We want a motorised toy mouse that runs about the floor by itself, for people whose indoor cat is alone most of the day. It should run at about 0.9 m/s, go straight, curve or spin on the spot, and keep going after the cat has flipped it on its back. It runs on hard floors and short rugs, among hair and fluff. A tap should wake it, and the cat should notice a light in the evening. I'd like about an hour and a half of play on a charge, from an ordinary USB-C lead (the plug's metal end is 8.25 x 2.4 mm and 6.65 mm long).

Keep it mouse-sized: at most 70 mm wide, 110 mm long with the tail, 45 mm high the right way up, and 45 g. Cats of 5 kg will land on it and people will tread on it, and the battery must not be what carries them. Anything a cat can get its teeth into should stay on at a pull of 50 N.

We'd make 200,000 a year. We mould small plastic and rubber parts and put products together by hand. Our presses run one material at a time, and the benches have small hand presses and screwdrivers, nothing automatic. It has to cost us no more than about 5 dollars complete, so watch the number of tools and bought parts. Can you work out a design?

The designer's answer:

## What the cat and the floor ask for

- **Drive:** at 40 g the toy weighs 0.39 N. If a rug drags at 15% of that, it takes 0.06 N, and a start at 1 m/s² takes another 0.04 N.
- **Weight of a cat:** 5 kg on the body is about 25 N on each of two wheels.
- **Teeth:** 50 N on nose, tail, eye, tyre or wheel.
- **Flipping:** the wheels must stand proud of the body above and below.

## How it stands and steers

| Layout | Sized at the limits | Result |
|---|---|---|
| Four wheels, proud of the body | Two 38 mm wheels in line take 76 mm of the 110 mm, and scrub when it spins | Loses |
| Closed ball with a weight inside | A 25 g weight hung 8 mm low gives only 2 mN m, and nose and tail can't stay outside | Loses |
| Two large wheels, chin sliding | One motor a side steers it; 60 mm wide | Chosen |

The wheels are 38 mm across and the ball of the body reaches about 17.3 mm from the axle, so about 1.7 mm stays free either way up. Both halves of the skin have the same profile. The body hangs 22.6° nose down, until chin or crown slides on the floor.

The tail leaves the rump 30° below the seam, which makes it 7.4° below level when the toy stands. If a hard start lifts the nose, the tail touches after about 10° and stops the body.

## Two motors and a cell in a 34 mm ball

Two 12 mm motors end to end need 24 mm, but the first gears stand only 17.6 mm apart. So the motors lie side by side in the belly, 1.1 mm apart and facing opposite ways.

The cell goes above them. A flat one of 6 x 20 x 25 mm is wider than the 11.2 mm between the carrier's cheeks, and on edge it would hit the crown, so I take one of 10 x 14 x 20 mm, on edge. The board lies parallel to the seam in the head, with the USB-C socket facing down behind the chin.

The right drive is the left one turned half a turn about the upright axis, not mirrored. Each gear, cover and axle then serves both sides, which saves tools.

## From 18,000 rpm to a running mouse

A 38 mm wheel covers 119 mm a turn, so 0.9 m/s is about 450 rpm. Three stages of 9:30, 9:30 and 9:32 teeth give 39.5:1. Two stages of 6.3:1 would need 57-tooth wheels, 17.1 mm across at module 0.3. The first, on a shaft 9.9 mm from the axle, would reach 18.5 mm out, beyond the body's skin.

| At one wheel | Value |
|---|---|
| Stall torque | 0.33 mN m x 39.5 x 0.6 = 7.8 mN m |
| Running torque, a quarter of that | 1.96 mN m |
| Running push | 1.96 / 19 mm = 0.103 N |

Both wheels push with 0.21 N against the 0.10 N needed. At stall the last pinion carries 7.8 / 4.8 mm = 1.6 N, or 1.6 / (1.5 x 0.3 x 0.3) = 12 MPa at the tooth root, with a form factor of 0.3.

## Holding a wheel that a cat stands on

Ball bearings would add bought parts, so the 2.5 mm steel axle runs in two greased bores, one in the carrier and one in the cover's neck. The shells' side bosses reach into the hollow wheels, which brings the outer bearing to 3.7 mm from the tread's middle. The 25 N load then bends the axle with 25 x 3.7 / 1.53 mm³ = 60 MPa.

A collar on the axle takes a pull on the wheel into the cover, and the shells' bulkheads back the cover. The wheel core is pressed on the axle's knurled end.

A flat foot meets the tyres first, about 1.7 mm above the crown. A load on the crown goes through two struts into the carrier's cheeks and the cradle below. The ribs over the cell stay 1 mm clear of it.

## Keeping the soft parts on

- **Nose:** a loop behind it hangs on a dowel in the snout. Its two legs have 2 x 2.15 x 3.2 = 13.8 mm², so 50 N is 3.6 MPa.
- **Tail:** a translucent 2.8 mm rod with a collar inside the rump. An LED sits in the collar, so the tail is also the light.
- **Tyre:** our presses can't mould it onto the core, so it is stretched over. A lip reaches 2.7 mm in behind the rim, and six studs enter the web.

## Materials and tools

| Pieces | Material | Process and what it asks |
|---|---|---|
| Shells, button, eyes, wheel cores | ABS | Injection moulding; 1.2 mm shell wall, drafted ribs. The tail's hole lies aslant to the pull and is drilled in a jig |
| Nose, tyres | Silicone | Compression moulding; a fine mould line shows |
| Tail | TPU | Injection moulding, parted in the plane of its curve; a slide forms the LED's cup |
| Carrier, covers, cluster gears | PA6 | Injection moulding; the carrier needs a slide for the cell's bay |
| Pinions, output gears | Acetal | Injection moulding; it swells little, so the pressed bores keep their grip |
| Half axles | 23MnB4 steel | Cold headed, knurled, hardened, nickel plated; no turning |
| Board | FR4 | Two layers, parts on both sides |
| Cell pad | Foam tape | Die cut |

## Bought parts and wires

I buy the motors, protected cell, LED, gear pins, washers, screws, sockets, switches and plugs. A vibration switch wakes the toy, and a flush button works a 4 N switch. Four pairs of wires run to the cell, motors and LED, each to a keyed plug. None crosses a turning joint.

## Putting it together, and taking it apart

1. Press pinions on the motors and motors into the carrier. Add pins, gears and axles, then press on the covers.
2. Thread the tail out through the rump and press in its LED. Fit button and board, and glue the eyes into the upper shell.
3. Lay in the drive and cell, hang the nose on the dowel, plug in the leads and test.
4. Cement the dowel, close the shells and drive four screws from below.
5. Add the washers and press on both cores at once, so that the forces meet in the carrier. An estimated 150 N puts 150 / 4.15 mm² = 36 MPa on the floor of each inner bore. Stretch on the tyres.

The tyres overhang the screws and the dowel is cemented, so the toy isn't made to be opened. That the cell can't be replaced stays open: from February 2027 the EU wants users to be able to, which takes screws within reach and no cement.

## Check against the brief

| Target | Verdict |
|---|---|
| 70 mm wide, 110 mm long, 45 mm high | Met: 60, about 98 and 38 mm. On its back the soft tail stands about 66 mm up and must bend under low furniture |
| 45 g | About 40 g by estimate; to be weighed |
| About 0.9 m/s | Met by calculation: 18,000 / 39.5 = 456 rpm |
| Straight, curves, spins | Curves and spins met: separate motors. Nothing measures the wheels' speed, so how straight it runs depends on how well the motors match; to be tested, and trimmed in the controller if need be |
| Runs on its back | Clearance met: the wheels stand about 1.7 mm proud on both sides. How steadily it runs that way up is to be tested, as the tail then stops a rising nose only after about 70° |
| Hard floors and rugs | To be tested. The body's weight holds the nose down with only about 0.7 mN m, so starts above about 1 m/s², or a rug's drag of 0.06 N x 19 mm = 1.1 mN m, lift it until the tail skids. The controller must ramp its starts, and the snout needs about 1.5 g more, 30 mm ahead of the axle, for the missing 0.4 mN m |
| Hair and fluff | To be tested. There are no seals; the boss inside the wheel only slows hair. If it winds in, the boss needs a seal |
| Wakes at a tap, shows a light | Provided; sensitivity and brightness to be tested |
| About 1.5 h | 220 mAh / 0.15 A = 1.47 h; average current to be tested |
| USB-C lead | Not shown: the socket's mouth lies 0.35 mm deep, and the plug allows 6.65 - 6.2 = 0.45 mm, but tolerances of shell, board and socket can use up the 0.1 mm between. To be checked on the first mouldings; the flat round the opening may have to go deeper |
| 5 kg cat, treading | Axle met by calculation for a cat that stands on one wheel: 50 x 3.7 / 1.53 = 121 MPa, against a yield of 640 MPa if hardened to class 8.8. A person's foot can pass the 265 N a wheel that reaches this yield, so it must be worked out whether the tyres give 1.7 mm, and the body takes over, before that. Landings, treading and the load path round the cell to be tested |
| 50 N pull | To be tested on nose, tail, tyres, wheels and eyes. An eye's 1.3 mm stem would carry 50 / 1.33 mm² = 38 MPa, close to what ABS bears, so it should be thicker |
| 200,000 a year, one material a press, hand assembly | Missed in one point: the tail's hole needs a bench drill, which our benches lack. Either one is agreed to, or a slide in the mould must form the hole. The rest is met: moulded pieces of one material each, joined with hand presses, screws and glue. Axles, boards and foam pads are made outside to our drawings |
| 5 dollars | Not costed; quotes for the moulds of 14 pieces, the parts made outside and the bought parts must come first. Shared left and right pieces, plain bearings and headed axles serve it |

design.py (build123d, millimetres) builds the pieces and their assembly, and ends with product, the parts list, where each made piece names the folder of its shop programs. Its other words: bodies: what moves as one, the first standing still; joins: how the copies of a body hold; joints: a tree, each at 0 in the pose drawn; holds_by: the pair that keeps a setting, or hand, or load; stops: copies that meet at the end of a range; couples: gears, screws, belts and cables; followers: pushed along until they touch; rolls: how it runs on the floor; cables: drawn only; order: each copy with the way it comes from, and how far; show: about six seconds of the product at work; along: threaded on before the wire is fixed; yearly: how many are made in a year; spec: the ratings, loads, sizes and flows of such a product; turn: leaves its place by turning; drives: what moves each axis. Part 1 of 2:

FILE: design.py
"""Two-wheeled mouse cat toy: a ball body with a pointed head, hung between two geared wheels."""
import math
from functools import cache
from itertools import accumulate

from build123d import *

# The charging lead is a plain USB-A to USB-C cable that is packed with the toy, and is left out.

# Body frame: origin in the middle of the axle, nose toward -Y, seam of the shells on Z = 0. Left is the toy's own, +X.
WHEEL_R = 19
PITCH = 22.6  # nose down, until the chin lies on the floor
DRAFT = 0.6  # ribs, posts and long cores
LEAD_IN, ROOT_R = 0.3, 0.5  # chamfer of holes and pegs, radius of inside corners

# Skin of one shell, from snout to rump: y and half width at the seam, y and height at the crown
SKIN = [
    (-36.9, 4.5, -36.9, 3.7), (-36.3, 5.5, -36.2, 4.6), (-35.0, 6.7, -34.6, 5.8), (-32.6, 8.4, -31.7, 7.3),  # snout
    (-29.5, 10.2, -27.9, 8.9), (-26.5, 11.5, -24.0, 10.2), (-23.8, 12.5, -20.3, 11.3), (-21.7, 13.1, -17.3, 12.1),  # head
    (-20.4, 13.4, -15.5, 12.5), (-19.6, 13.6, -14.5, 12.7), (-18.9, 13.6, -13.9, 12.7), (-17.8, 13.3, -13.5, 12.6),  # its back edge
    (-16.5, 12.8, -13.1, 12.3), (-15.6, 12.4, -12.8, 12.0), (-15.0, 12.4, -12.4, 12.1), (-14.2, 12.7, -11.9, 12.5),  # crease of the neck
    (-12.8, 13.4, -10.9, 13.4), (-10.5, 14.5, -9.1, 14.6), (-7.5, 15.7, -6.6, 15.7), (-4.0, 16.7, -3.6, 16.7),  # shoulders
    (0.0, 17.2, 0.0, 17.1), (4.0, 16.8, 4.0, 16.7), (7.8, 15.5, 7.8, 15.4), (11.1, 13.4, 11.1, 13.2),  # back
    (13.8, 10.7, 13.8, 10.5), (15.6, 7.6, 15.6, 7.4), (16.5, 4.8, 16.5, 4.7), (16.8, 2.8, 16.8, 2.8)]  # rump
# The room inside it, row for row
ROOM = [
    (-35.7, 4.2, -35.7, 3.3), (-35.2, 4.9, -35.2, 3.9), (-34.2, 5.8, -34.0, 4.8), (-32.0, 7.4, -31.2, 6.2),
    (-29.0, 9.1, -27.5, 7.8), (-26.1, 10.4, -23.6, 9.1), (-23.4, 11.4, -20.0, 10.1), (-21.5, 11.9, -17.3, 10.8),
    (-20.3, 12.2, -15.7, 11.0), (-19.6, 12.3, -14.8, 11.0), (-18.9, 12.3, -14.2, 10.9), (-18.0, 12.1, -13.6, 10.8),
    (-16.8, 11.6, -13.0, 10.8), (-15.7, 11.2, -12.4, 10.9), (-14.8, 11.2, -11.8, 11.1), (-13.7, 11.6, -11.1, 11.6),
    (-12.3, 12.3, -10.2, 12.4), (-10.0, 13.4, -8.5, 13.5), (-7.1, 14.6, -6.2, 14.6), (-3.8, 15.5, -3.3, 15.5),
    (0.0, 16.0, 0.0, 15.9), (3.7, 15.6, 3.7, 15.5), (7.3, 14.4, 7.3, 14.3), (10.3, 12.5, 10.3, 12.3),
    (12.8, 10.0, 12.8, 9.8), (14.5, 7.1, 14.5, 6.9), (15.3, 4.6, 15.3, 4.5), (15.6, 2.8, 15.6, 2.8)]
LEAN = 0.03  # the flanks lean in from the seam, for draft
SWEEP = 1.6  # how the head's back edge curves from cheek to crown
WALL = 1.2
SNOUT_Y, RUMP_Y = SKIN[0][0], SKIN[-1][0]
BOSS_R, BOSS_WAIST, BOSS_END_R = 9.3, 8.7, 6.2  # side boss: at its root, where it starts to round, at its end
BOSS_FLARE, BOSS_ROUND, BOSS_END = 15.5, 19.5, 22.3  # x of these three
BOSS_BLEND = 1.2
LIP_H, LIP_DEPTH, REBATE_DEPTH = 0.5, 0.55, 0.46  # depths as shares of the wall
RIB = 1  # at the tip
POST_D = 3.4
PEG_AT, PEG_D, PEG_H, PEG_POST_D = (0, -32.3), 2.6, 4.6, 4.6  # cemented dowel that keeps the head shut and anchors the nose
PRESS, PUSH = 0.03, 0.01  # interference of plugs and steel pins; play of the pins in the covers
GLUE = 0.04  # play of the dowel's cemented seat
PLAY, RUN, AXLE_RUN = 0.1, 0.05, 0.08  # locating clearance; running clearance on the ground pins and on the headed axles

# Screws: thread-forming, pan head
SHELL_SCREW = dict(d=1.7, length=8, head_d=3.2, head_h=1.4)
SHELL_SCREW_X, SHELL_SCREW_Y, COUNTERBORE_D = 17.6, 4.4, 3.6
SHELL_SCREWS = [(x, y) for x in (SHELL_SCREW_X, -SHELL_SCREW_X) for y in (-SHELL_SCREW_Y, SHELL_SCREW_Y)]
PILOT_D, CLEAR_D, SHELL_SCREW_SEAT, SCREW_POST_D = 1.35, 2, 3.8, 3.8
BOARD_SCREW = dict(d=1.4, length=4, head_d=2.7, head_h=1.15)
BOARD_SCREWS, BOARD_PILOT_D, BOARD_HOLE_D = [(6.4, -22.4), (-6.4, -22.4)], 1.1, 1.7
TIP_ROOM = 0.5  # under a screw's tip

# Face and tail
NOSE_Y, NOSE_R, NOSE_H = -38.7, 4.3, 3.7  # centre, half width, half height
NOSE_NECK, NOSE_FLANGE = (2.4, 1.6), (3.9, 3, 1)  # half axes; flange thickness
NOSE_GROOVES = [((k * 2.1, -0.5), (k * 1.1, -3.9)) for k in (-1, 0, 1)]  # from, to, about the centre
NOSE_GROOVE_D, NOSE_GROOVE_DEEP = 0.6, 0.2
NOSE_LOOP_D, NOSE_LOOP_T = 7, 3.2  # its two legs have 14 mm2, as the neck has, and tear at about 100 N
SQUEEZE = 0.3  # of the nose's neck between the shells
EYE_X, EYE_Y, EYE_D, EYE_H = 7.3, -24.5, 2.3, 0.5
EYE_STEM_D, EYE_SEAT_Z = 1.4, 5
TAIL_D, TAIL_L, TAIL_BEND = 2.8, 44.5, 15  # one gentle arc to the left
TAIL_DROP = 30  # it leaves the rump square to the skin, this far below the seam
TAIL_SEAT, TAIL_HOLE_D = 15.4, 2.7  # flat inside the rump, from the axle; the hole squeezes the soft rod
TAIL_COLLAR, TAIL_COLLAR_T = (5.5, 4.8), 1  # its flats lie between the cradle's ribs and set the way it curves
LED, LED_CUP, LED_PITCH = (3.5, 2.8, 1.9), 1, 2.5  # PLCC-2 with two soft leads, in a cup of the collar
TAIL_R = TAIL_L / math.radians(TAIL_BEND)
LED_FACE = TAIL_SEAT - TAIL_COLLAR_T
LED_BACK = LED_FACE - LED[2]

# Wheel, about its own axis from the middle of the tread
TREAD_X, TYRE_W, TYRE_BORE = 21.6, 8.5, 27.6
BEAD_R, BEAD_H = 0.2, 0.1  # fine mould line round the middle of the tread, and round the nose
DOME_R, DOME_STEP, DOME_TOP = 12.8, 5, 7.9
CAP_R, CAP_TOP = 2.5, 8.4  # button in the middle of the dome
SPOKES, SPOKE_FROM, SPOKE_TO, SPOKE_D, SPOKE_H = 16, 3.2, 11.6, 1.2, 0.3
RIM_IN, RIM_OUT, RIM_HALF = 14.4, 16.5, 2.75
TYRE_SKIN, WEB_T, STRETCH = 1.5, 1.3, 0.3
WEB_HOLES, WEB_HOLE_D, WEB_HOLE_AT = 6, 3, 9.5
HUB_D, HUB_Z, HUB_BORE_Z, HUB_OPENING = 5.4, -1.4, 5.4, 7  # the hub reaches into the end of the side boss

# Gear train of the left wheel: along x, or (y, z) across; the right one is the same, turned about Z
MODULE, PRESSURE_ANGLE, SHIFT, THINNING, SPREAD = 0.3, 20, 0.3, 0.02, 0.02
PINION_TEETH, CLUSTER_TEETH, OUTPUT_TEETH = 9, 30, 32
RATIO = (CLUSTER_TEETH / PINION_TEETH) ** 2 * OUTPUT_TEETH / PINION_TEETH
MOTOR_AT, FIRST_RADIUS = (3.55, -8.4), 6.3
MOTOR_D, MOTOR_L, MOTOR_SHAFT_D, MOTOR_SHAFT_L, MOTOR_NOSE_D = 6, 12, 0.8, 3.6, 2.2
MOTOR_X, SLEEVE_R = 7.4, 4.1  # front of the can
CHEEK_IN, CHEEK_OUT, CHEEK_TOP = 5.6, 8.6, 8  # thick enough to back the axle when its wheel is pressed on
# With every end float used up, 0.3 stays between gears that overlap and must not touch
FIRST_X, SECOND_X, OUTPUT_X, GEARS_END = 8.8, 10.3, 11.95, 13.45  # inner faces; outer face of the last stage
FACE, PINION_L, GEAR_HUB_D = 1, 2.1, 2
END_PLAY, THRUST_D = 0.15, 2  # of the cluster gears, outward, and of the axle, each way; bosses on which the gears end
GATE_AT, GATE_POCKET_D, GATE_POCKET_H = 2.7, 1.8, 0.4  # in each wheel's web, so that the stub of its gate runs clear
COVER_X, COVER_T, COVER_R = 13.8, 0.9, 7.7
LEG_RADIUS, LEG_ANGLES, LEG_D, FOOT_ANGLE = 6.5, (88, 205), 2.3, 280  # the wall from leg to foot stands more than half round the neck
LEG_PEG_D, LEG_PEG_H, LEG_PRESS = 1.3, 1.8, 0.05  # the shells' bulkheads keep the pegs home
FINGER_RADIUS, FINGER_D = 6.9, 1.5  # on each cover, behind the other side's motor
NECK_D, NECK_END, BEARING_L = 4.6, 19.4, 3
PIN_D, PIN_L, PIN_X = 1, 8, 6.7
AXLE_D, AXLE_SEAT_D, AXLE_CHAMFER = 2.5, 2.3, 0.1  # the wheel's knurled seat passes through the bearing
AXLE_COLLAR_D, AXLE_COLLAR_T = 3.5, 0.6  # takes a pull on the wheel into the cover
AXLE_START, AXLE_END = 7.05, TREAD_X + HUB_BORE_Z
GRIP, PINION_GRIP = 0.02, 0.01  # on the blanks of the diamond knurls; their crests stand 0.05 higher and aren't drawn
WASHER = (2.7, 6, 0.5)
MOTOR_SEAT, WIRE_SLOT = 4, 2.6
MOTOR_FLATS, MOTOR_GRIP = 3, 0.1  # flats in each seat, which still grip the can when the nylon has swollen
BULKHEAD_X = COVER_X + COVER_T + 2 * PLAY  # room for its draft, and for the nylon drive unit to swell
CRADLE_X, CRADLE_FRONT = TAIL_COLLAR[0] / 2 + PLAY, -10  # two ribs in the belly, under the carrier and beside the tail's collar
STRUT_HALF, STRUT_Z = 5.5, 6.5  # two ribs in the crown, over the carrier's cheeks
GUARD_X, GUARD_Y = 7.6, -10.7  # rib between the right gears and the wires
BAY_Z = MOTOR_AT[1] + SLEEVE_R
CARRIER_HALF = MOTOR_AT[0] + SLEEVE_R

# Cell, board and controls
CELL_T, CELL_H, CELL_L, CELL_GUARD, CELL_BACK = 10, 14, 20, 1.5, 8.7  # on edge, with room to swell between the cheeks
PAD_W, PAD_L, PAD_T, PAD_R = 12, 7, 0.3, 1
KEEPER_X, KEEPER_Y, KEEPER_GAP = 3.2, (-6, 6), 1  # two ribs over the cell, which stay clear of it when the crown is trodden on
BAY_END, BAY_WALL_TOP = CELL_BACK + 2 * PLAY, 6  # wall between the cell and the lamp
CELL_Z = BAY_Z + PAD_T
CELL_FRONT = CELL_BACK - CELL_L - CELL_GUARD
BOARD_Z, BOARD_T = -4.2, 0.8  # underside
BOARD_SIDE = [(9.6, -13.2), (9.6, -23.5), (6.5, -29.7), (5.2, -30.7)]
LEDGE_X, LEDGE_L = 5.5, 1.4  # under the board's rear edge
BOARD_TOP = BOARD_Z + BOARD_T
USB_Y, USB_H = -16.5, 7.5
USB_SHELL, USB_MOUTH, USB_TONGUE, USB_DEEP = (8.94, 3.16), (8.34, 2.56), (6.69, 0.7), 6.2  # USB Type-C receptacle
USB_OPENING = (9.2, 3.4)  # leaves a full wall to the button
USB_FLARE, USB_FLARE_Z = 0.8, 10.9  # how far the opening widens, and from what depth below the seam
USB_LAND, USB_RECESS = (13, 7.6), 0.35  # flat for the grip of a USB Type-C plug, which allows a recess of 0.45
BUTTON_Y, BUTTON_R = -21.7, 1.6
BUTTON_CORNERS = [(-1.6, 0.5), (1.6, 0.5), (0, -1.3)]  # centres of the three rounded corners
BUTTON_GAP, BUTTON_SEAT = 0.15, -8.6
BUTTON_FREE, SWITCH_TRAVEL = 0.25, 0.25  # free travel takes up the tolerances of shell, button and switch
BUTTON_TRAVEL = BUTTON_FREE + SWITCH_TRAVEL
BUTTON_FLANGE, BUTTON_FLANGE_Y = (8, 4.2, 1), 0.8
SWITCH, SWITCH_H, PLUNGER_D = (4.2, 3.2, 1.9), 2.5, 2
SHAKE, SHAKE_AT = (2.9, 2.4, 1.7), (3.1, -27.6)
SUR = dict(size=(3.8, 2.2, 1.8), mated=2.8, pitch=0.8)  # JST SUR, 2 poles
SH = dict(size=(4, 2.9, 4.2), mated=6.3, pitch=1)  # JST SH, 2 poles
SOCKETS = {"left": (-7.1, -16.8, -90), "right": (7.1, -16.8, 90), "lamp": (-2.6, -27.6, 0), "cell": (0, -22.6, 0)}
WIRE_D, CELL_WIRE_D = 0.5, 0.6  # 32 and 30 AWG

UP = (Align.CENTER, Align.CENTER, Align.MIN)
DOWN = (Align.CENTER, Align.CENTER, Align.MAX)
SLOPE = math.tan(math.radians(DRAFT))


def polar(radius, angle):
    return radius * math.cos(math.radians(angle)), radius * math.sin(math.radians(angle))


def heading(a, b):
    return math.degrees(math.atan2(b[1] - a[1], b[0] - a[0]))


def centres(teeth):
    return MODULE * (PINION_TEETH + teeth) / 2 + SPREAD


def next_shaft(shaft, radius, distance):
    """The place at that radius from the axle and that distance from the shaft before."""
    r = math.hypot(*shaft)
    return polar(radius, heading((0, 0), shaft) + math.degrees(math.acos((r**2 + radius**2 - distance**2) / (2 * r * radius))))


def meshed(gear, turn, teeth, pinion):
    """The turn of a pinion whose teeth stand in the gaps of that gear."""
    line = heading(gear, pinion)
    return line + 180 + 180 / PINION_TEETH + (line - turn) * teeth / PINION_TEETH


FIRST_AT = next_shaft(MOTOR_AT, FIRST_RADIUS, centres(CLUSTER_TEETH))
SECOND_AT = next_shaft(FIRST_AT, centres(OUTPUT_TEETH), centres(CLUSTER_TEETH))
SECOND_TURN = meshed((0, 0), 0, OUTPUT_TEETH, SECOND_AT)
FIRST_TURN = meshed(SECOND_AT, SECOND_TURN, CLUSTER_TEETH, FIRST_AT)
PINION_TURN = meshed(FIRST_AT, FIRST_TURN, CLUSTER_TEETH, MOTOR_AT)
LEGS = [polar(LEG_RADIUS, a) for a in LEG_ANGLES]
FINGER_AT = polar(FINGER_RADIUS, 180 - heading((0, 0), MOTOR_AT))


# ---------------------------------------------------------------- shells

@cache
def hull(depth):
    """Head and body above the seam, at a depth from the skin (0) to the room inside (1): one smooth face over hoops."""
    rows = [[a + (b - a) * depth for a, b in zip(*pair)] for pair in zip(SKIN, ROOM)]
    run = [0, *accumulate(math.dist(a, b) for a, b in zip(SKIN, SKIN[1:]))]
    seam, crown = (Edge.make_spline([Vector(*r[k:k + 2]) for r in rows], parameters=run).geom_adaptor() for k in (0, 2))
    turns = [polar(1, a) for a in range(0, 181, 10)]
    hoops = [(Vector(seam.Value(run[-1] * k / 90)), Vector(crown.Value(run[-1] * k / 90))) for k in range(91)]
    net = [[(s.Y * across * (1 - LEAN * up), s.X + (c.X - s.X) * up**SWEEP, c.Y * up) for across, up in turns] for s, c in hoops]
    skin = Face.make_surface_from_array_of_points(net, min_deg=3)
    front, *rims, back = skin.edges().sort_by(Axis.Y)
    sills = [Edge.make_line(e @ 0, e @ 1) for e in (front, back)]
    return Solid(Shell([skin, Face(Wire([front, sills[0]])), Face(Wire([back, sills[1]])), Face(Wire([*rims, *sills]))]))


@cache
def half_body(depth):
    """The hull with its two side bosses."""
    less = WALL * depth
    with BuildPart() as body:
        with BuildSketch():
            with BuildLine():
                root = Polyline((0, 0), (0, BOSS_R + 0.3 - less), (BOSS_FLARE - 4, BOSS_R + 0.3 - less))
                side = Spline(root @ 1, (BOSS_FLARE, BOSS_R - less), (BOSS_ROUND - less / 3, BOSS_WAIST - less), (BOSS_END - less - 0.3, BOSS_END_R - less / 2))
                Polyline(side @ 1, (BOSS_END - less, 0), (0, 0))
            make_face()
            mirror(about=Plane.YZ)
        revolve(axis=Axis.X, revolution_arc=180)
        add(hull(depth))
        if not depth:
            roots = [e for e in body.edges().filter_by(GeomType.BSPLINE) if 12 < abs(e.center().X) < BOSS_FLARE + 1 and e.center().Z > 3]
            fillet(roots, BOSS_BLEND)
    return body.part


def seam_face(depth):
    return half_body(depth).faces().filter_by(Plane.XY).sort_by(Axis.Z)[0]


def rib(x0, x1, y0, y1, z):
    """A drafted rib from its tip at z up into the crown."""
    with BuildPart() as part:
        with BuildSketch(Plane.XY.offset(z)):
            with Locations(((x0 + x1) / 2, (y0 + y1) / 2)):
                Rectangle(abs(x1 - x0), abs(y1 - y0))
        extrude(amount=WHEEL_R - z, taper=-DRAFT)
    return part.part


def post(d, z):
    """A drafted post from its tip at z up into the crown."""
    return Solid.make_cone(d / 2, d / 2 + (WHEEL_R - z) * SLOPE, WHEEL_R - z, Plane.XY.offset(z))


def pilot(d, depth, slope=0.0):
    """A cored hole from z = 0 upward, with a lead-in."""
    with BuildPart() as hole:
        with BuildSketch(Plane.XZ):
            Polygon((0, 0), (d / 2 + LEAD_IN, 0), (d / 2, LEAD_IN), (d / 2 - slope * depth, depth), (0, depth), align=None)
        revolve(axis=Axis.Z)
    return hole.part


def peg(d, height):
    """A peg from z = 0 downward, with a lead-in."""
    with BuildPart() as part:
        Cylinder(d / 2, height, align=DOWN)
        chamfer(part.edges().sort_by(Axis.Z)[0], LEAD_IN)
    return part.part


def seats(more=0.0):
    """The beds in the seam for the nose and the necks of the gear covers, and the openings for the wheels' hubs."""
    with BuildPart() as beds:
        with BuildSketch(Plane.XZ.offset(-SNOUT_Y + 1)):
            Ellipse(NOSE_NECK[0] + more, NOSE_NECK[1] + more)
        extrude(amount=-WALL - 1.5)
        with BuildSketch(Plane.YZ):
            Circle((NECK_D + PLAY) / 2 + more)
        extrude(amount=BOSS_END, both=True)
        with BuildSketch(Plane.YZ.offset(BOSS_END - WALL - 0.5), Plane.YZ.offset(-BOSS_END - 1)):
            Circle(HUB_OPENING / 2 + more)
        extrude(amount=WALL + 1.5)
    return beds.part


def tail_plane(distance):
    """Square to the tail's root at that distance from the axle, in the lower shell as it lies belly up."""
    return Plane((0, *polar(distance, TAIL_DROP)), x_dir=(1, 0, 0), z_dir=(0, *polar(1, TAIL_DROP)))


def carrier_room(plane):
    """What the gear carrier takes out of the ribs that hold it."""
    with BuildPart() as room:
        with BuildSketch(plane):
            add(carrier_outline(PLAY))
        extrude(amount=CHEEK_OUT, both=True)
    return room.part


@cache
def shell_room():
    """The room in either shell, less the bulkheads, the saddles under the ends of the covers' necks and the posts that both have."""
    with BuildPart() as room:
        add(half_body(1))
        for side in (1, -1):
            add(rib(side * BULKHEAD_X, side * (BULKHEAD_X + WALL), -BOSS_R, BOSS_R, 0), mode=Mode.SUBTRACT)
            add(rib(side * (NECK_END - PLAY - WALL), side * (NECK_END - PLAY), -SHELL_SCREW_Y, SHELL_SCREW_Y, 0), mode=Mode.SUBTRACT)
        with Locations(*SHELL_SCREWS):
            add(post(SCREW_POST_D, 0), mode=Mode.SUBTRACT)
    return room.part


@cache
def eye_plane():
    """The skin's tangent plane under the left eye."""
    point, normal = max(hull(0).find_intersection_points(Axis((EYE_X, EYE_Y, 1), (0, 0, 1))), key=lambda hit: hit[0].Z)
    return Plane(point, x_dir=Vector(0, 0, 1).cross(normal), z_dir=normal)


def button_outline(more=0.0):
    with BuildSketch() as outline:
        Polygon(*reversed(BUTTON_CORNERS), align=None)
        offset(amount=BUTTON_R + more)
    return outline.sketch


def make_upper_shell():
    with BuildPart() as room:
        add(shell_room())
        for x in (KEEPER_X, -KEEPER_X):
            add(rib(x - WALL / 2, x + WALL / 2, *KEEPER_Y, CELL_Z + CELL_H + KEEPER_GAP), mode=Mode.SUBTRACT)
        for x in (side * (CHEEK_IN + CHEEK_OUT) / 2 for side in (1, -1)):  # struts lead a load on the crown round the cell
            add(rib(x - RIB / 2, x + RIB / 2, -STRUT_HALF, STRUT_HALF, STRUT_Z) - carrier_room(Plane.YZ), mode=Mode.SUBTRACT)
        with Locations((*PEG_AT, NOSE_LOOP_T / 2)):  # socket for the dowel, cored down to the wall
            add(post(PEG_POST_D, 0) - pilot(PEG_D + GLUE, WHEEL_R), mode=Mode.SUBTRACT)
        with Locations((EYE_X, EYE_Y), (-EYE_X, EYE_Y)):
            add(post(POST_D, EYE_SEAT_Z), mode=Mode.SUBTRACT)
        prop = rib(-WALL / 2, WALL / 2, USB_Y - 1.8, CELL_FRONT - 3 * PLAY, BOARD_TOP + PLAY)  # backs the board against the plug's push, and stops the cell
        add(prop, mode=Mode.SUBTRACT)
    with BuildPart() as shell:
        add(half_body(0))
        add(room.part, mode=Mode.SUBTRACT)
        add(split(prop, Plane.XY, Keep.BOTTOM, mode=Mode.PRIVATE))
        with BuildPart(mode=Mode.SUBTRACT):  # rebate for the lip
            extrude(seam_face(REBATE_DEPTH), amount=LIP_H + PLAY, dir=(0, 0, 1))
            add(lip_gaps(), mode=Mode.SUBTRACT)
        add(seats(), mode=Mode.SUBTRACT)
        with Locations(*SHELL_SCREWS):
            add(pilot(PILOT_D, SHELL_SCREW["length"] - SHELL_SCREW_SEAT + TIP_ROOM, SLOPE), mode=Mode.SUBTRACT)
        with Locations((EYE_X, EYE_Y, EYE_SEAT_Z), (-EYE_X, EYE_Y, EYE_SEAT_Z)):
            Cylinder(EYE_STEM_D / 2, BOSS_R, align=UP, mode=Mode.SUBTRACT)
    return shell.part


def lip_gaps(more=0.0):
    """Where the seam has no lip: at the snout and the side bosses."""
    with BuildPart() as gaps:
        with BuildSketch():
            Rectangle(2 * WHEEL_R + 10, 2 * BOSS_R + 1.4 + 2 * more)
            with Locations((0, -33)):
                Rectangle(8 + 2 * more, 10)
            with Locations((0, SNOUT_Y / 2)):
                Rectangle(2, -SNOUT_Y)
        extrude(amount=2 * LIP_H, both=True)
    return gaps.part


def lower_moulding():
    """Modelled belly up, as it lies in the mould."""
    with BuildPart() as room:
        add(shell_room())
        split(bisect_by=tail_plane(TAIL_SEAT), keep=Keep.BOTTOM)  # seat for the tail's collar
        for side in (1, -1):  # cradle: bears the carrier, and keeps it and the tail from turning
            cradle = rib(side * CRADLE_X, side * (CRADLE_X + WALL), CRADLE_FRONT, RUMP_Y, -BAY_Z + RIB + 2 * PLAY)
            add(cradle - carrier_room(Plane((0, 0, 0), x_dir=(0, 1, 0), z_dir=(-1, 0, 0))), mode=Mode.SUBTRACT)
        with Locations(*SHELL_SCREWS):
            add(post(COUNTERBORE_D + 2 * RIB - 0.1, SHELL_SCREW_SEAT - WALL), mode=Mode.SUBTRACT)
        with Locations(PEG_AT):
            add(post(PEG_D, 0), mode=Mode.SUBTRACT)
        with Locations(*BOARD_SCREWS):
            add(post(POST_D, -BOARD_Z), mode=Mode.SUBTRACT)
        for x in (LEDGE_X, -LEDGE_X):  # bear the board against the plug's pull
            add(rib(x - WALL / 2, x + WALL / 2, BOARD_SIDE[0][1] - LEDGE_L, BOARD_SIDE[0][1], -BOARD_Z), mode=Mode.SUBTRACT)
        add(rib(GUARD_X, BULKHEAD_X, GUARD_Y - WALL, GUARD_Y, 0), mode=Mode.SUBTRACT)
        with BuildSketch(Plane.XY.offset(-BUTTON_SEAT)):  # collar round the button
            with Locations((0, BUTTON_Y)):
                add(button_outline(BUTTON_GAP + WALL + PLAY))
        extrude(amount=4, mode=Mode.SUBTRACT)
    with BuildPart() as shell:
        add(half_body(0))
        add(room.part, mode=Mode.SUBTRACT)
        with BuildPart():  # lip
            extrude(seam_face(LIP_DEPTH), amount=LIP_H, dir=(0, 0, -1))
            extrude(seam_face(0.96), amount=LIP_H, dir=(0, 0, -1), mode=Mode.SUBTRACT)
            add(lip_gaps(2 * PLAY), mode=Mode.SUBTRACT)
        add(seats(), mode=Mode.SUBTRACT)
        with Locations(PEG_AT):
            add(peg(PEG_D, PEG_H))
        with Locations(*SHELL_SCREWS):
            add(pilot(CLEAR_D, SHELL_SCREW_SEAT, SLOPE), mode=Mode.SUBTRACT)
            add(post(COUNTERBORE_D, SHELL_SCREW_SEAT), mode=Mode.SUBTRACT)
        with Locations(*[(x, y, -BOARD_Z) for x, y in BOARD_SCREWS]):
            add(pilot(BOARD_PILOT_D, BOARD_SCREW["length"] - BOARD_T + TIP_ROOM, SLOPE), mode=Mode.SUBTRACT)
        with BuildSketch(Plane.XY.offset(-BUTTON_SEAT)):
            with Locations((0, USB_Y)):
                SlotOverall(*USB_OPENING)
            with Locations((0, BUTTON_Y)):
                add(button_outline(BUTTON_GAP))
        extrude(amount=5, mode=Mode.SUBTRACT)
        with BuildSketch(Plane.XY.offset(USB_H + USB_RECESS - BOARD_Z)):
            with Locations((0, USB_Y)):
                RectangleRounded(*USB_LAND, 2)
        extrude(amount=1, mode=Mode.SUBTRACT)
        with BuildSketch(Plane.XY.offset(USB_FLARE_Z)):  # the opening flares behind the socket and at its ends
            with Locations((0, USB_Y)):
                SlotOverall(*USB_SHELL)
        with BuildSketch(Plane.XY.offset(USB_FLARE_Z + 2 * USB_FLARE)):
            with Locations((0, USB_Y + USB_FLARE / 2)):
                SlotOverall(USB_SHELL[0] + 2 * USB_FLARE, USB_SHELL[1] + USB_FLARE)
        loft(mode=Mode.SUBTRACT)
    return shell.part


def make_lower_shell():
    with BuildPart() as shell:
        add(lower_moulding())
        with BuildSketch(tail_plane(TAIL_SEAT)):
            Circle(TAIL_HOLE_D / 2)
        extrude(amount=3 * WALL, mode=Mode.SUBTRACT)
    return shell.part


def make_button():
    """About the middle of its flange's seat; its face is flush with the belly."""
    with BuildPart() as button:
        extrude(button_outline(), amount=5, taper=DRAFT)
        with Locations((0, -BUTTON_Y, BUTTON_SEAT)):
            add(hull(0), mode=Mode.INTERSECT)
        with BuildSketch():  # flange
            with Locations((0, BUTTON_FLANGE_Y)):
                RectangleRounded(*BUTTON_FLANGE[:2], 0.8)
            with Locations(BUTTON_CORNERS[-1]):
                Circle(BUTTON_R + 0.7)
        extrude(amount=-BUTTON_FLANGE[2])
        Cylinder(PLUNGER_D / 2 - PLAY, BOARD_Z - SWITCH_H - BUTTON_FREE - BUTTON_SEAT, align=DOWN)  # stem
    return button.part


def make_eye():
    """A disc that lies on the skin, on an upright stem."""
    tilt = math.degrees(math.acos(eye_plane().z_dir.Z))
    with BuildPart() as eye:
        with Locations(Rotation(tilt, 0, 0)):
            Cylinder(EYE_D / 2, EYE_H, align=UP)
        fillet(eye.faces().filter_by(GeomType.PLANE).sort_by(Axis.Z)[-1].edges(), 0.2)
        with BuildPart():
            with Locations((0, 0, 1)):
                add(peg(EYE_STEM_D - PLAY, eye_plane().origin.Z - EYE_SEAT_Z + 1.3))
            split(bisect_by=Plane(Rotation(tilt, 0, 0)), keep=Keep.BOTTOM)
    return eye.part


def spindle(start, middle, end, d):
    """A round bead along an arc, for ribs and grooves that run out at both ends."""
    with BuildPart() as bead:
        with BuildLine() as path:
            ThreePointArc(start, middle, end)
        with BuildSketch(Plane(path.line @ 0, z_dir=path.line % 0)):
            Circle(d / 2)
        sweep()
    return bead.part


def make_nose():
    """About the centre of its ball, which is a little flattened."""
    def over(x, y, side, proud):
        return Vector(x, y, side * math.sqrt(NOSE_R**2 - x**2 - y**2)) * (1 + proud / NOSE_R)

    back = SNOUT_Y - NOSE_Y
    with BuildPart() as nose:
        add(Solid.make_sphere(NOSE_R, Plane.XZ))
        split(bisect_by=Plane.XZ.offset(-back))
        for side in (1, -1):
            for (x0, y0), (x1, y1) in NOSE_GROOVES:
                ends = [over(x, y, side, NOSE_GROOVE_D / 2 + 0.05) for x, y in ((x0, y0), (x1, y1))]
                middle = (ends[0] + ends[1]).normalized() * (NOSE_R + NOSE_GROOVE_D / 2 - NOSE_GROOVE_DEEP)
                add(spindle(ends[0], middle, ends[1], NOSE_GROOVE_D), mode=Mode.SUBTRACT)
        with BuildSketch(Plane.XZ):  # mould line
            with Locations((-NOSE_R - BEAD_H + BEAD_R, 0)):
                Circle(BEAD_R)
        revolve(axis=Axis.Z, revolution_arc=180)
        scale(by=(1, 1, NOSE_H / NOSE_R), about=(0, 0, 0))
        with BuildSketch(Plane.XZ.offset(-back)):
            Ellipse(NOSE_NECK[0] + SQUEEZE / 2, NOSE_NECK[1] + SQUEEZE / 2)
        extrude(amount=-WALL)
        with BuildSketch(Plane.XZ.offset(-back - WALL)):
            Ellipse(*NOSE_FLANGE[:2])
        extrude(amount=-NOSE_FLANGE[2])
        with BuildSketch():  # loop round the snout's dowel, so that a cat can't pull the nose out
            with Locations((0, PEG_AT[1] - NOSE_Y)):
                Circle(NOSE_LOOP_D / 2)
                Rectangle(NOSE_LOOP_D, PEG_AT[1] - SNOUT_Y - WALL - NOSE_FLANGE[2] / 2, align=(Align.CENTER, Align.MAX))
                Circle((PEG_D + PLAY) / 2, mode=Mode.SUBTRACT)
        extrude(amount=NOSE_LOOP_T / 2, both=True)
    return nose.part


def make_tail():
    """A light guide: the lamp lies against its flat root at the origin, and it curves in the XY plane."""
    with BuildPart() as tail:
        with BuildLine():
            JernArc((0, 0), (0, 1), TAIL_R, -TAIL_BEND)
        with BuildSketch(Plane.XZ):
            Circle(TAIL_D / 2)
        sweep()
        fillet(tail.faces().sort_by(Axis.Y)[-1].edges(), TAIL_D / 2 - 0.4)
        with BuildSketch(Plane.XZ.offset(LED_CUP)):
            RectangleRounded(*TAIL_COLLAR, ROOT_R)
        extrude(amount=-LED_CUP - TAIL_COLLAR_T)
        with BuildSketch(Plane.XZ):
            Rectangle(LED[0] - PRESS, LED[1] - PRESS)
        extrude(amount=LED_CUP, mode=Mode.SUBTRACT)
    return tail.part


# ---------------------------------------------------------------- wheels

DOME_BALL = (DOME_R**2 + (DOME_TOP - DOME_STEP) ** 2) / (2 * (DOME_TOP - DOME_STEP))


def dome(r, under=0.0):
    """The point of the hub dome at that radius, or of a face so far under it."""
    return r, DOME_TOP - DOME_BALL + math.sqrt((DOME_BALL - under) ** 2 - r**2)


def core_outline(less=0.0):
    """Half the section of the core's outside; the tyre's seat is that, less its stretch."""
    top = dome(0, TYRE_SKIN)
    with BuildSketch(Plane.XZ) as outline:
        with BuildLine():
            web = ThreePointArc(top, dome(DOME_R / 2, TYRE_SKIN), dome(DOME_R - 1, TYRE_SKIN))
            Polyline(web @ 1, (DOME_R - 0.4, RIM_HALF), (RIM_OUT - less, RIM_HALF), (RIM_OUT - less, -RIM_HALF), (0, -RIM_HALF), top)
        make_face()
        corners = outline.vertices().group_by(Axis.X)[-1].sort_by(Axis.Y)
        fillet(corners[-1], 1.8)
        fillet(outline.vertices().group_by(Axis.X)[-1].sort_by(Axis.Y)[0], 1)
    return outline.sketch


def make_wheel_core():
    under = TYRE_SKIN + WEB_T
    with BuildPart() as room:
        with BuildSketch(Plane.XZ) as section:
            with BuildLine():
                web = ThreePointArc(dome(HUB_D / 2 + 0.1, under), dome(DOME_R / 2, under), dome(DOME_R - 1.8, under))
                Polyline(web @ 1, (DOME_R - 1, RIM_HALF - WEB_T), (RIM_IN - 0.1, RIM_HALF - WEB_T), (RIM_IN, -RIM_HALF), (0, -RIM_HALF), (0, HUB_Z), (HUB_D / 2, HUB_Z), web @ 0)
            make_face()
            fillet([v for v in section.vertices() if v.Y > RIM_HALF or (v.X > DOME_R and v.Y > 0)], ROOT_R)
        revolve(axis=Axis.Z)
        with Locations((0, 0, RIM_HALF - WEB_T + 0.4)):
            with PolarLocations(DOME_R / 2, WEB_HOLES, 180 / WEB_HOLES):  # ribs from the hub to the rim
                Box(DOME_R - 1, RIB, DOME_TOP, align=UP, mode=Mode.SUBTRACT)
    with BuildPart() as core:
        revolve(core_outline(), axis=Axis.Z)
        add(room.part, mode=Mode.SUBTRACT)
        with PolarLocations(WEB_HOLE_AT, WEB_HOLES):
            Cylinder(WEB_HOLE_D / 2, DOME_TOP, align=UP, mode=Mode.SUBTRACT)
        with Locations((0, 0, HUB_Z)):
            add(pilot(AXLE_SEAT_D - GRIP, HUB_BORE_Z - HUB_Z), mode=Mode.SUBTRACT)
    return core.part


def make_tyre():
    crown = WHEEL_R - BEAD_H
    shoulder = crown - TYRE_W / 2
    with BuildPart() as tyre:
        with BuildSketch(Plane.XZ) as section:
            with BuildLine():
                tread = ThreePointArc((shoulder, -TYRE_W / 2), (crown, 0), (shoulder, TYRE_W / 2))
                Polyline(tread @ 1, (DOME_R, TYRE_W / 2), dome(DOME_R))
                ThreePointArc(dome(DOME_R), dome(DOME_R / 2), dome(CAP_R))
                cap = TangentArc((0, CAP_TOP), dome(CAP_R), tangent=(1, 0))
                Polyline(cap @ 0, (0, 0), (TYRE_BORE / 2, 0), (TYRE_BORE / 2, -TYRE_W / 2), tread @ 0)
            make_face()
            fillet(section.vertices().sort_by_distance((TYRE_BORE / 2, -TYRE_W / 2))[0], 0.6)
            fillet(section.vertices().sort_by_distance(dome(DOME_R))[0], 0.3)
            with Locations((WHEEL_R - BEAD_R, 0)):
                Circle(BEAD_R)
        revolve(axis=Axis.Z)
        revolve(core_outline(STRETCH), axis=Axis.Z, mode=Mode.SUBTRACT)
        places = [(SPOKE_FROM, SPOKE_D / 2 + 0.02), ((SPOKE_FROM + SPOKE_TO) / 2, SPOKE_D / 2 - SPOKE_H), (SPOKE_TO, SPOKE_D / 2 + 0.02)]
        spoke = spindle(*[(r, 0, z) for r, z in (dome(*p) for p in places)], SPOKE_D)
        with PolarLocations(0, SPOKES, 180 / SPOKES):
            add(spoke)
        with Locations((0, 0, dome(WEB_HOLE_AT, TYRE_SKIN / 2)[1])):
            with PolarLocations(WEB_HOLE_AT, WEB_HOLES):  # studs in the web's holes carry the torque
                add(peg(WEB_HOLE_D - PLAY, TYRE_SKIN / 2 + WEB_T))
    return tyre.part


# ---------------------------------------------------------------- drive: each piece about its axis Z, which points to its wheel

def teeth(count):
    """Involute spur teeth; the pinions are shifted out and their wheels in."""
    shift, angle = SHIFT if count == PINION_TEETH else -SHIFT, math.radians(PRESSURE_ANGLE)
    pitch = MODULE * count / 2
    base, tip, root = pitch * math.cos(angle), pitch + MODULE * (1 + shift), pitch - MODULE * (1.25 - shift)

    def half(r):
        roll = math.acos(min(base / r, 1))
        return math.degrees((math.pi / 2 + 2 * shift * math.tan(angle) - THINNING / MODULE) / count + math.tan(angle) - angle - math.tan(roll) + roll)

    # each flank is an arc through three points of the involute
    flank = [root, (max(root, base) + tip) / 2, tip] if root > base - 0.1 else [root, pitch, tip]
    with BuildSketch() as gear:
        with BuildLine():
            for k in range(count):
                at = 360 * k / count
                rise, fall = (ThreePointArc(*[polar(r, at + side * half(r)) for r in flank]) for side in (-1, 1))
                Line(rise @ 1, fall @ 1)
                Line(fall @ 0, polar(root, at + 360 / count - half(root)))
        make_face()
    return gear.sketch


def bore(d, length, lead_in=0.1):
    """A straight bore from z = 0, with a lead-in at that end."""
    with BuildPart() as hole:
        Cylinder(d / 2, length, align=UP)
        Cone(d / 2 + lead_in, d / 2, lead_in, align=UP)
    return hole.part


def gate_pocket():
    """A shallow pocket in a wheel's face at z = 0."""
    with BuildPart() as pocket:
        with Locations((GATE_AT, 0)):
            Cone(GATE_POCKET_D / 2, GATE_POCKET_D / 2 - 0.1, GATE_POCKET_H, align=UP)
    return pocket.part


def make_pinion():
    with BuildPart() as gear:
        extrude(teeth(PINION_TEETH), amount=PINION_L)
        add(bore(MOTOR_SHAFT_D - PINION_GRIP, PINION_L, 0.2), mode=Mode.SUBTRACT)
    return gear.part


def cluster(pinion_length, length):
    """A wheel and its pinion; a hub carries the bore on to the cover, so that the gear can't cock on its pin."""
    with BuildPart() as gear:
        extrude(teeth(CLUSTER_TEETH), amount=FACE)
        extrude(teeth(PINION_TEETH), amount=pinion_length)
        Cylinder(GEAR_HUB_D / 2, length, align=UP)
        add(bore(PIN_D + RUN, length, 0.2), mode=Mode.SUBTRACT)
        add(gate_pocket(), mode=Mode.SUBTRACT)
    return gear.part


def make_first_cluster_gear():
    return cluster(SECOND_X + FACE - FIRST_X, GEARS_END - FIRST_X)


def make_second_cluster_gear():
    return cluster(GEARS_END - SECOND_X, GEARS_END - SECOND_X)


def make_output_gear():
    """Its face at z = 0 lies against the axle's collar."""
    with BuildPart() as gear:
        extrude(teeth(OUTPUT_TEETH), amount=GEARS_END - OUTPUT_X)
        add(bore(AXLE_D - GRIP, GEARS_END - OUTPUT_X, 0.15), mode=Mode.SUBTRACT)
        add(gate_pocket(), mode=Mode.SUBTRACT)
    return gear.part


def axle_profile():
    """Radius and distance from the toy's middle. The inner end bears in the carrier; the output gear goes on over it and stops on the collar."""
    r, collar, seat, step, thrust = AXLE_D / 2, AXLE_COLLAR_D / 2, AXLE_SEAT_D / 2, TREAD_X + HUB_Z, GEARS_END + AXLE_COLLAR_T
    return [(0, AXLE_START), (r - AXLE_CHAMFER, AXLE_START), (r, AXLE_START + LEAD_IN), (r, GEARS_END), (collar, GEARS_END),
            (collar, thrust), (r, thrust), (r, step), (seat, step + 0.2), (seat, AXLE_END - LEAD_IN), (seat - LEAD_IN, AXLE_END), (0, AXLE_END)]


def make_half_axle():
    with BuildPart() as axle:
        with BuildSketch(Plane.XZ):
            Polygon(*axle_profile(), align=None)
        revolve(axis=Axis.Z)
    return axle.part


def carrier_outline(more=0.0):
    with BuildSketch() as outline:
        with Locations((0, MOTOR_AT[1] - SLEEVE_R - more)):
            Rectangle(2 * (CARRIER_HALF + more), CHEEK_TOP - MOTOR_AT[1] + SLEEVE_R + 2 * more, align=(Align.CENTER, Align.MIN))
        fillet(outline.vertices().group_by(Axis.Y)[-1], 5 + more)
        fillet(outline.vertices().group_by(Axis.Y)[0], SLEEVE_R + more)
        if not more:
            with Locations((0, MOTOR_AT[1] - SLEEVE_R)):
                Circle(1.2, mode=Mode.SUBTRACT)  # keeps the wall between the motors even
    return outline.sketch


def cell_bay(more=0.0):
    """The room between the cheeks, open toward +Y and toward the head."""
    with BuildPart() as bay:
        with BuildSketch(Plane.YZ) as section:
            high = CHEEK_TOP - BAY_Z + 1 + more
            Polygon((BAY_Z, -CHEEK_IN), (BAY_Z + high, -CHEEK_IN - high * SLOPE), (BAY_Z + high, CHEEK_IN + high * SLOPE), (BAY_Z, CHEEK_IN), align=None)
            fillet(section.vertices().group_by(Axis.X)[0], ROOT_R)
        extrude(amount=BAY_END + 1, both=True)
        split(bisect_by=Plane((BAY_END, BAY_Z, 0), z_dir=(1, -SLOPE, 0)), keep=Keep.BOTTOM)
    return bay.part


def motor_pocket():
    """The can goes in through the far cheek, up to a shoulder; its front end is pressed in between flats, and its leads leave by a slot."""
    seat, r, free = MOTOR_X - MOTOR_SEAT, MOTOR_D / 2, (MOTOR_D + PLAY) / 2
    with BuildPart() as flat:
        with BuildSketch(Plane.XZ):
            land = r - MOTOR_GRIP / 2
            Polygon((land, seat + LEAD_IN / 2), (free + PLAY, seat - LEAD_IN), (free + PLAY, MOTOR_X), (land, MOTOR_X), align=None)
        extrude(amount=r / 2, both=True)
    with BuildPart() as pocket:
        with BuildSketch(Plane.XZ):
            mouth = free + (seat + CHEEK_OUT) * SLOPE
            Polygon((0, -CHEEK_OUT), (mouth + 0.15, -CHEEK_OUT), (mouth, LEAD_IN - CHEEK_OUT), (free, seat - LEAD_IN), (r, seat),
                    (r, MOTOR_X), (1.9, MOTOR_X), (1.9, CHEEK_OUT), (0, CHEEK_OUT), align=None)
        revolve(axis=Axis.Z)
        with PolarLocations(0, MOTOR_FLATS, 90):
            add(flat.part, mode=Mode.SUBTRACT)
        with BuildSketch(Plane.XY.offset(MOTOR_X - MOTOR_L)):
            with Locations((0, -SLEEVE_R + 0.5)):
                Rectangle(WIRE_SLOT, 3)
        extrude(amount=MOTOR_X - MOTOR_L + CHEEK_OUT, dir=(0, 0, -1), taper=-DRAFT)
    return pocket.part


def make_gear_carrier():
    """Two cheeks on a block that holds both motors; the cell lies between them, and a wall ties them behind it."""
    with BuildPart() as carrier:
        extrude(carrier_outline(), amount=CHEEK_OUT, both=True, taper=1)
        with BuildSketch():
            with Locations((0, BAY_Z - RIB)):
                Rectangle(BAY_END + WALL, BAY_WALL_TOP - BAY_Z + RIB, align=(Align.MIN, Align.MIN))
        extrude(amount=CHEEK_IN + WALL, both=True, taper=1)
        with BuildSketch():  # lug that keeps the lamp in the tail, and the tail on its seat
            with Locations(Rotation(0, 0, -TAIL_DROP)):
                with Locations((LED_BACK - PLAY, 0)):
                    Rectangle(LED_BACK - CARRIER_HALF, LED[1] - 4 * PLAY, align=(Align.MAX, Align.CENTER))
        extrude(amount=WALL / 2, both=True)
        add(cell_bay(), mode=Mode.SUBTRACT)
        for side in (Location(), Rotation(0, 180, 0)):
            with Locations(side):
                for shaft, face in ((FIRST_AT, FIRST_X - PLAY / 2), (SECOND_AT, SECOND_X - PLAY / 2)):
                    with Locations(Location((*shaft, face), (180, 0, 0))):  # thrust boss, with a blind hole to whose floor the pin is pressed
                        Cylinder(THRUST_D / 2, face - CHEEK_OUT, align=UP)
                        add(bore(PIN_D - PRESS, face - PIN_X, LEAD_IN), mode=Mode.SUBTRACT)
                with Locations(MOTOR_AT):
                    add(motor_pocket(), mode=Mode.SUBTRACT)
                with Locations(Location((0, 0, CHEEK_OUT), (180, 0, 0))):
                    add(bore(AXLE_D + AXLE_RUN, CHEEK_OUT - AXLE_START + END_PLAY, 0.2), mode=Mode.SUBTRACT)  # blind: its floor is the thrust bearing
                with Locations(*[Location((*leg, CHEEK_OUT), (180, 0, 0)) for leg in LEGS]):
                    add(bore(LEG_PEG_D, LEG_PEG_H + 2 * PLAY), mode=Mode.SUBTRACT)
    return carrier.part


def make_gear_cover():
    """Steadies the pins' outer ends; its neck is the axle's outer bearing and lies in the seam of the shells."""
    top, thrust = COVER_X + COVER_T, GEARS_END + AXLE_COLLAR_T + END_PLAY
    with BuildPart() as cover:
        with Locations((0, 0, COVER_X)):
            Cylinder(COVER_R, COVER_T, align=UP)
        with Locations((0, 0, top)):
            Cylinder(NECK_D / 2, NECK_END - top, align=UP)
        chamfer(cover.edges().sort_by(Axis.Z)[-1], 0.2)
        with BuildSketch(Plane.XY.offset(COVER_X)):
            with BuildLine(mode=Mode.PRIVATE) as arc:
                CenterArc((0, 0), LEG_RADIUS, LEG_ANGLES[0], FOOT_ANGLE - LEG_ANGLES[0])
            SlotArc(arc.edge(), RIB + 0.1)
            with Locations(*LEGS):
                Circle(LEG_D / 2)
        extrude(amount=CHEEK_OUT - COVER_X, taper=DRAFT)
        with Locations(*[(*leg, CHEEK_OUT) for leg in LEGS]):
            add(peg(LEG_PEG_D + LEG_PRESS, LEG_PEG_H))
        with BuildSketch(Plane.XY.offset(COVER_X)):  # finger that keeps the other side's motor on its shoulder
            with Locations(FINGER_AT):
                Circle(FINGER_D / 2)
        extrude(amount=MOTOR_L - MOTOR_X + 2 * PLAY - COVER_X, taper=DRAFT)
        with Locations(*[(*shaft, GEARS_END + END_PLAY) for shaft in (FIRST_AT, SECOND_AT)]):
            Cylinder(THRUST_D / 2, COVER_X - GEARS_END - END_PLAY, align=UP)
            add(bore(PIN_D + PUSH, top - GEARS_END, LEAD_IN), mode=Mode.SUBTRACT)
        with Locations((0, 0, COVER_X)):  # recess for the axle's collar
            Cylinder(AXLE_COLLAR_D / 2 + END_PLAY, thrust - COVER_X, align=UP, mode=Mode.SUBTRACT)
        with Locations((0, 0, thrust)):
            add(bore(AXLE_D + AXLE_RUN, NECK_END - thrust, 0.15), mode=Mode.SUBTRACT)
            relief = NECK_END - BEARING_L - thrust
            Cone((AXLE_D + AXLE_RUN) / 2 + relief * SLOPE + 0.03, (AXLE_D + AXLE_RUN) / 2 + 0.03, relief, align=UP, mode=Mode.SUBTRACT)  # holds the grease
    return cover.part


def make_cell_pad():
    """Sticks the cell into its bay."""
    with BuildPart() as pad:
        with BuildSketch():
            RectangleRounded(PAD_W, PAD_L, PAD_R)
        extrude(amount=PAD_T)
    return pad.part


def board_outline():
    return [*BOARD_SIDE, *[(-x, y) for x, y in reversed(BOARD_SIDE)]]


def make_board():
    with BuildPart() as board:
        with BuildSketch():
            Polygon(*reversed(board_outline()), align=None)
            with Locations(*BOARD_SCREWS):
                Circle(BOARD_HOLE_D / 2, mode=Mode.SUBTRACT)
        extrude(amount=BOARD_T)
    return board.part


# ---------------------------------------------------------------- bought parts

def make_motor():
    """The front face of the can lies on z = 0."""
    with BuildPart() as can:
        Cylinder(MOTOR_D / 2, MOTOR_L, align=DOWN)
        fillet(can.edges().sort_by(Axis.Z)[-1], 0.4)
        Cylinder(MOTOR_NOSE_D / 2, 0.5, align=UP)
        with Locations((0, 0, 0.5)):
            Hole(MOTOR_SHAFT_D / 2 + 0.03, MOTOR_L - 1.5)
    return can.part


def make_motor_shaft():
    with BuildPart() as shaft:
        with Locations((0, 0, MOTOR_SHAFT_L)):
            Cylinder(MOTOR_SHAFT_D / 2, MOTOR_SHAFT_L + MOTOR_L - 2.1, align=DOWN)
        chamfer(shaft.edges().sort_by(Axis.Z)[-1], 0.1)
    return shaft.part


def make_gear_pin():
    with BuildPart() as pin:
        Cylinder(PIN_D / 2, PIN_L, align=UP)
        chamfer(pin.edges().filter_by(GeomType.CIRCLE), 0.1)
    return pin.part


def make_thrust_washer():
    with BuildPart() as washer:
        Cylinder(WASHER[1] / 2, WASHER[2], align=UP)
        Hole(WASHER[0] / 2)
    return washer.part

def make_screw(d, length, head_d, head_h):
    with BuildPart() as screw:
        Cylinder(head_d / 2, head_h, align=UP)
        fillet(screw.edges().sort_by(Axis.Z)[-1], 0.4 * head_h)
        Cylinder(d / 2, length, align=DOWN)
        chamfer(screw.edges().sort_by(Axis.Z)[0], 0.4 * d)
        with BuildSketch(Plane.XY.offset(head_h)):  # cross recess
            Rectangle(d, d / 4)
            Rectangle(d / 4, d)
        extrude(amount=-d / 2, mode=Mode.SUBTRACT)
    return screw.part


def make_cell():
    with BuildPart() as cell:
        with BuildSketch(Plane.XZ):
            RectangleRounded(CELL_T, CELL_H, 1.5, align=(Align.CENTER, Align.MIN))
        extrude(amount=CELL_L)
    return cell.part


def make_cell_guard():
    with BuildPart() as guard:
        with BuildSketch(Plane.XZ.offset(CELL_L)):
            with Locations((0, CELL_H / 2)):
                RectangleRounded(CELL_T - 2, CELL_H - 3, 1)
        extrude(amount=CELL_GUARD)
    return guard.part


def make_tail_led():
    """It shines along +Y from the origin."""
    with BuildPart() as led:
        with BuildSketch(Plane.XZ):
            Rectangle(*LED[:2])
        extrude(amount=LED[2])
    return led.part


def make_usb_socket():
    with BuildPart() as socket:
        with BuildSketch():
            SlotOverall(*USB_SHELL)
            SlotOverall(*USB_MOUTH, mode=Mode.SUBTRACT)
        extrude(amount=USB_H)
    return socket.part


def make_usb_tongue():
    with BuildPart() as tongue:
        with BuildSketch():
            SlotOverall(*USB_MOUTH)
        extrude(amount=USB_H - USB_DEEP)
        Box(*USB_TONGUE, USB_H - 1.5, align=UP)
    return tongue.part


def make_switch():
    with BuildPart() as switch:
        Box(*SWITCH, align=UP)
        with Locations((0, 0, SWITCH[2])):
            Hole(PLUNGER_D / 2 + 0.03, 0.6 + SWITCH_TRAVEL)
    return switch.part


def make_switch_plunger():
    with BuildPart() as plunger:
        with Locations((0, 0, SWITCH_H)):
            Cylinder(PLUNGER_D / 2, SWITCH_H - SWITCH[2] + 0.6, align=DOWN)
    return plunger.part


def make_vibration_switch():
    with BuildPart() as switch:
        Box(*SHAKE, align=UP)
    return switch.part


def keyed_outline(size, more=0.0):
    """The section of a plug, with the rib that lets it in one way round only."""
    with BuildSketch() as outline:
        Rectangle(size[0] - 1 + more, size[1] - 1 + more)
        with Locations((0, -size[1] / 2 + 0.4)):
            Rectangle(0.6, 0.4)
    return outline.sketch


def make_socket(size, mated, pitch):
    with BuildPart() as socket:
        Box(*size, align=UP)
        with BuildSketch(Plane.XY.offset(0.6)):
            add(keyed_outline(size))
        extrude(amount=size[2], mode=Mode.SUBTRACT)
    return socket.part


def make_plug(size, mated, pitch):
    with BuildPart() as plug:
        with BuildSketch(Plane.XY.offset(0.6)):
            add(keyed_outline(size, PRESS))
        extrude(amount=mated - 0.6)
        with Locations((0, 0, mated)):
            Box(size[0], size[1] - 0.4, 0.7, align=DOWN)  # finger grip
    return plug.part


# ---------------------------------------------------------------- places

BODY = Location((0, 0, WHEEL_R), (PITCH, 0, 0))
BELLY = BODY * Rot(0, 180, 0)
LEFT, RIGHT = BODY * Plane.YZ.location, BODY * Rot(0, 0, 180) * Plane.YZ.location
SIDES = (LEFT, RIGHT)
LAMP = Rot(-TAIL_DROP, 0, 0) * Pos(0, LED_FACE)
ON_BOARD = {name: BODY * Location((x, y, BOARD_TOP), (0, 0, turn)) for name, (x, y, turn) in SOCKETS.items()}

if __name__ == "__main__":
    eye_turn = heading((0, 0), tuple(eye_plane().z_dir)) + 90
    eye, core, tyre, cover, axle = make_eye(), make_wheel_core(), make_tyre(), make_gear_cover(), make_half_axle()
    pinion, first, second, output = make_pinion(), make_first_cluster_gear(), make_second_cluster_gear(), make_output_gear()
    motor, shaft, pin, washer, pad = make_motor(), make_motor_shaft(), make_gear_pin(), make_thrust_washer(), make_cell_pad()
    shell_screw, board_screw, socket, plug = make_screw(**SHELL_SCREW), make_screw(**BOARD_SCREW), make_socket(**SUR), make_plug(**SUR)
    assembly = Compound(children=[
        BELLY * make_lower_shell(),  # Lower shell-1
        BODY * make_upper_shell(),  # Upper shell-1
        *[BODY * Location((s * EYE_X, EYE_Y, eye_plane().origin.Z), (0, 0, s * eye_turn)) * eye for s in (1, -1)],  # Eye
        BODY * Pos(0, NOSE_Y) * make_nose(),  # Nose-1
        BODY * LAMP * make_tail(),  # Tail-1
        BODY * LAMP * make_tail_led(),  # Tail LED-1
        BELLY * Pos(0, BUTTON_Y, -BUTTON_SEAT) * make_button(),  # Button-1
        *[BELLY * Pos(x, y, SHELL_SCREW_SEAT) * shell_screw for x, y in SHELL_SCREWS],  # Shell screw
        LEFT * make_gear_carrier(),  # Gear carrier-1
        *[side * cover for side in SIDES],  # Gear cover
        *[side * Pos(*MOTOR_AT, MOTOR_X) * motor for side in SIDES],  # Motor
        *[side * Pos(*MOTOR_AT, MOTOR_X) * shaft for side in SIDES],  # Motor shaft
        *[side * Location((*MOTOR_AT, FIRST_X - PLAY), (0, 0, PINION_TURN)) * pinion for side in SIDES],  # Pinion
        *[side * Location((*FIRST_AT, FIRST_X), (0, 0, FIRST_TURN)) * first for side in SIDES],  # First cluster gear
        *[side * Location((*SECOND_AT, SECOND_X), (0, 0, SECOND_TURN)) * second for side in SIDES],  # Second cluster gear
        *[side * Pos(*at, PIN_X) * pin for side in SIDES for at in (FIRST_AT, SECOND_AT)],  # Gear pin
        *[side * Location((0, 0, GEARS_END), (180, 0, 0)) * output for side in SIDES],  # Output gear
        *[side * axle for side in SIDES],  # Half axle
        *[side * Pos(0, 0, TREAD_X + HUB_Z - WASHER[2]) * washer for side in SIDES],  # Thrust washer
        *[side * Pos(0, 0, TREAD_X) * core for side in SIDES],  # Wheel core
        *[side * Pos(0, 0, TREAD_X) * tyre for side in SIDES],  # Tyre
        BODY * Location((0, 0, BAY_Z), (0, 0, 90)) * pad,  # Cell pad-1
        BODY * Pos(0, CELL_BACK, CELL_Z) * make_cell(),  # Cell-1
        BODY * Pos(0, CELL_BACK, CELL_Z) * make_cell_guard(),  # Cell protection-1
        BODY * Pos(0, 0, BOARD_Z) * make_board(),  # Board-1
        *[BODY * Pos(x, y, BOARD_TOP) * board_screw for x, y in BOARD_SCREWS],  # Board screw
        BELLY * Pos(0, USB_Y, -BOARD_Z) * make_usb_socket(),  # USB socket-1
        BELLY * Pos(0, USB_Y, -BOARD_Z) * make_usb_tongue(),  # USB tongue-1
        BELLY * Pos(0, BUTTON_Y, -BOARD_Z) * make_switch(),  # Tactile switch-1
        BELLY * Pos(0, BUTTON_Y, -BOARD_Z) * make_switch_plunger(),  # Switch plunger-1
        BODY * Pos(*SHAKE_AT, BOARD_TOP) * make_vibration_switch(),  # Vibration switch-1
        *[ON_BOARD[name] * socket for name in ("left", "right", "lamp")],  # Lead socket
        *[ON_BOARD[name] * plug for name in ("left", "right", "lamp")],  # Lead plug
        ON_BOARD["cell"] * make_socket(**SH),  # Cell socket-1
        ON_BOARD["cell"] * make_plug(**SH),  # Cell plug-1
    ])


def at(frame, *point):
    return [round(v, 3) for v in (frame * Pos(*point)).position]


def way(frame, *direction):
    return [round(v, 4) for v in (frame * Pos(*direction)).position - frame.position]


def wire(d, colour, corners):
    """An insulated wire in straight runs through the body frame, bent round three diameters at each corner."""
    corners = [Vector(c) for c in corners]
    runs = [(b - a).normalized() for a, b in zip(corners, corners[1:])]
    stations = [(corners[0], runs[0])]
    for corner, before, after in zip(corners[1:], runs, runs[1:]):
        reach = 3 * d * math.tan(math.radians(before.get_angle(after) / 2))
        stations += [(corner - before * reach, before), (corner + after * reach, after)]
    stations.append((corners[-1], runs[-1]))
    return {"d": d, "finish": f"{colour} plastic", "through": [["body", at(BODY, *p), way(BODY, *w)] for p, w in stations]}


def pole(name, k, plug=SUR):
    """Where wire k (-1 or 1) enters a plug, in the body frame."""
    x, y, turn = SOCKETS[name]
    dx, dy = polar(k * plug["pitch"] / 2, turn)
    return x + dx, y + dy, BOARD_TOP + plug["mated"]


def motor_wire(name, side, k, colour):
    """Out of the can's back, down through its slot, under the carrier and up between cell and board."""
    y, z = side * MOTOR_AT[0] + 0.45, MOTOR_AT[1] + 0.5 * k
    lane, under, rise, end = -side * (6.6 + 0.3 * k), MOTOR_AT[1] - SLEEVE_R - 0.35, BOARD_SIDE[0][1] + 0.7, pole(name, k * side)
    arch = end[2] + 2.2 + 0.4 * k
    return wire(WIRE_D, colour, [
        (-side * (MOTOR_L - MOTOR_X), y, z), (lane, y, z), (lane, y, under), (lane, -5.5, under), (lane, rise, -6.5), (lane, rise, arch), (*end[:2], arch), end])


def lamp_wire(k, colour):
    """Along the lamp's back, up behind the wall of the cell's bay, over the cell between the ribs, and down into the snout."""
    lead, top, end = k * LED_PITCH / 2, CELL_Z + CELL_H, pole("lamp", k)
    start, rise = ((LAMP * Pos(lead, -LED[2] - WIRE_D / 2, up)).position for up in (0, LED[1]))
    return wire(WIRE_D, colour, [
        start, rise, (lead, rise.Y, BAY_WALL_TOP), (lead, BAY_END + 0.5, top + 1.4), (-1.5 + 0.35 * k, CELL_BACK - CELL_L, top + 0.5), (end[0], -19, 7), (*end[:2], 2.5), end])


def cell_wire(k, colour):
    lane, end = 2 + 0.5 * k, pole("cell", k, SH)
    arch = end[2] + 2
    return wire(CELL_WIRE_D, colour, [(lane, CELL_FRONT, arch), (lane, -19.3, arch), (*end[:2], arch), end])


MINT, GREEN, LAVENDER = "#bfe6bd plastic", "#9fd49a plastic", "#b9c2f4 rubber"
MOTOR = "coreless motor 6 x 12, knurled shaft 0.8, 3.7 V, 24000 rpm, 0.25 A and 0.33 mN m at stall"
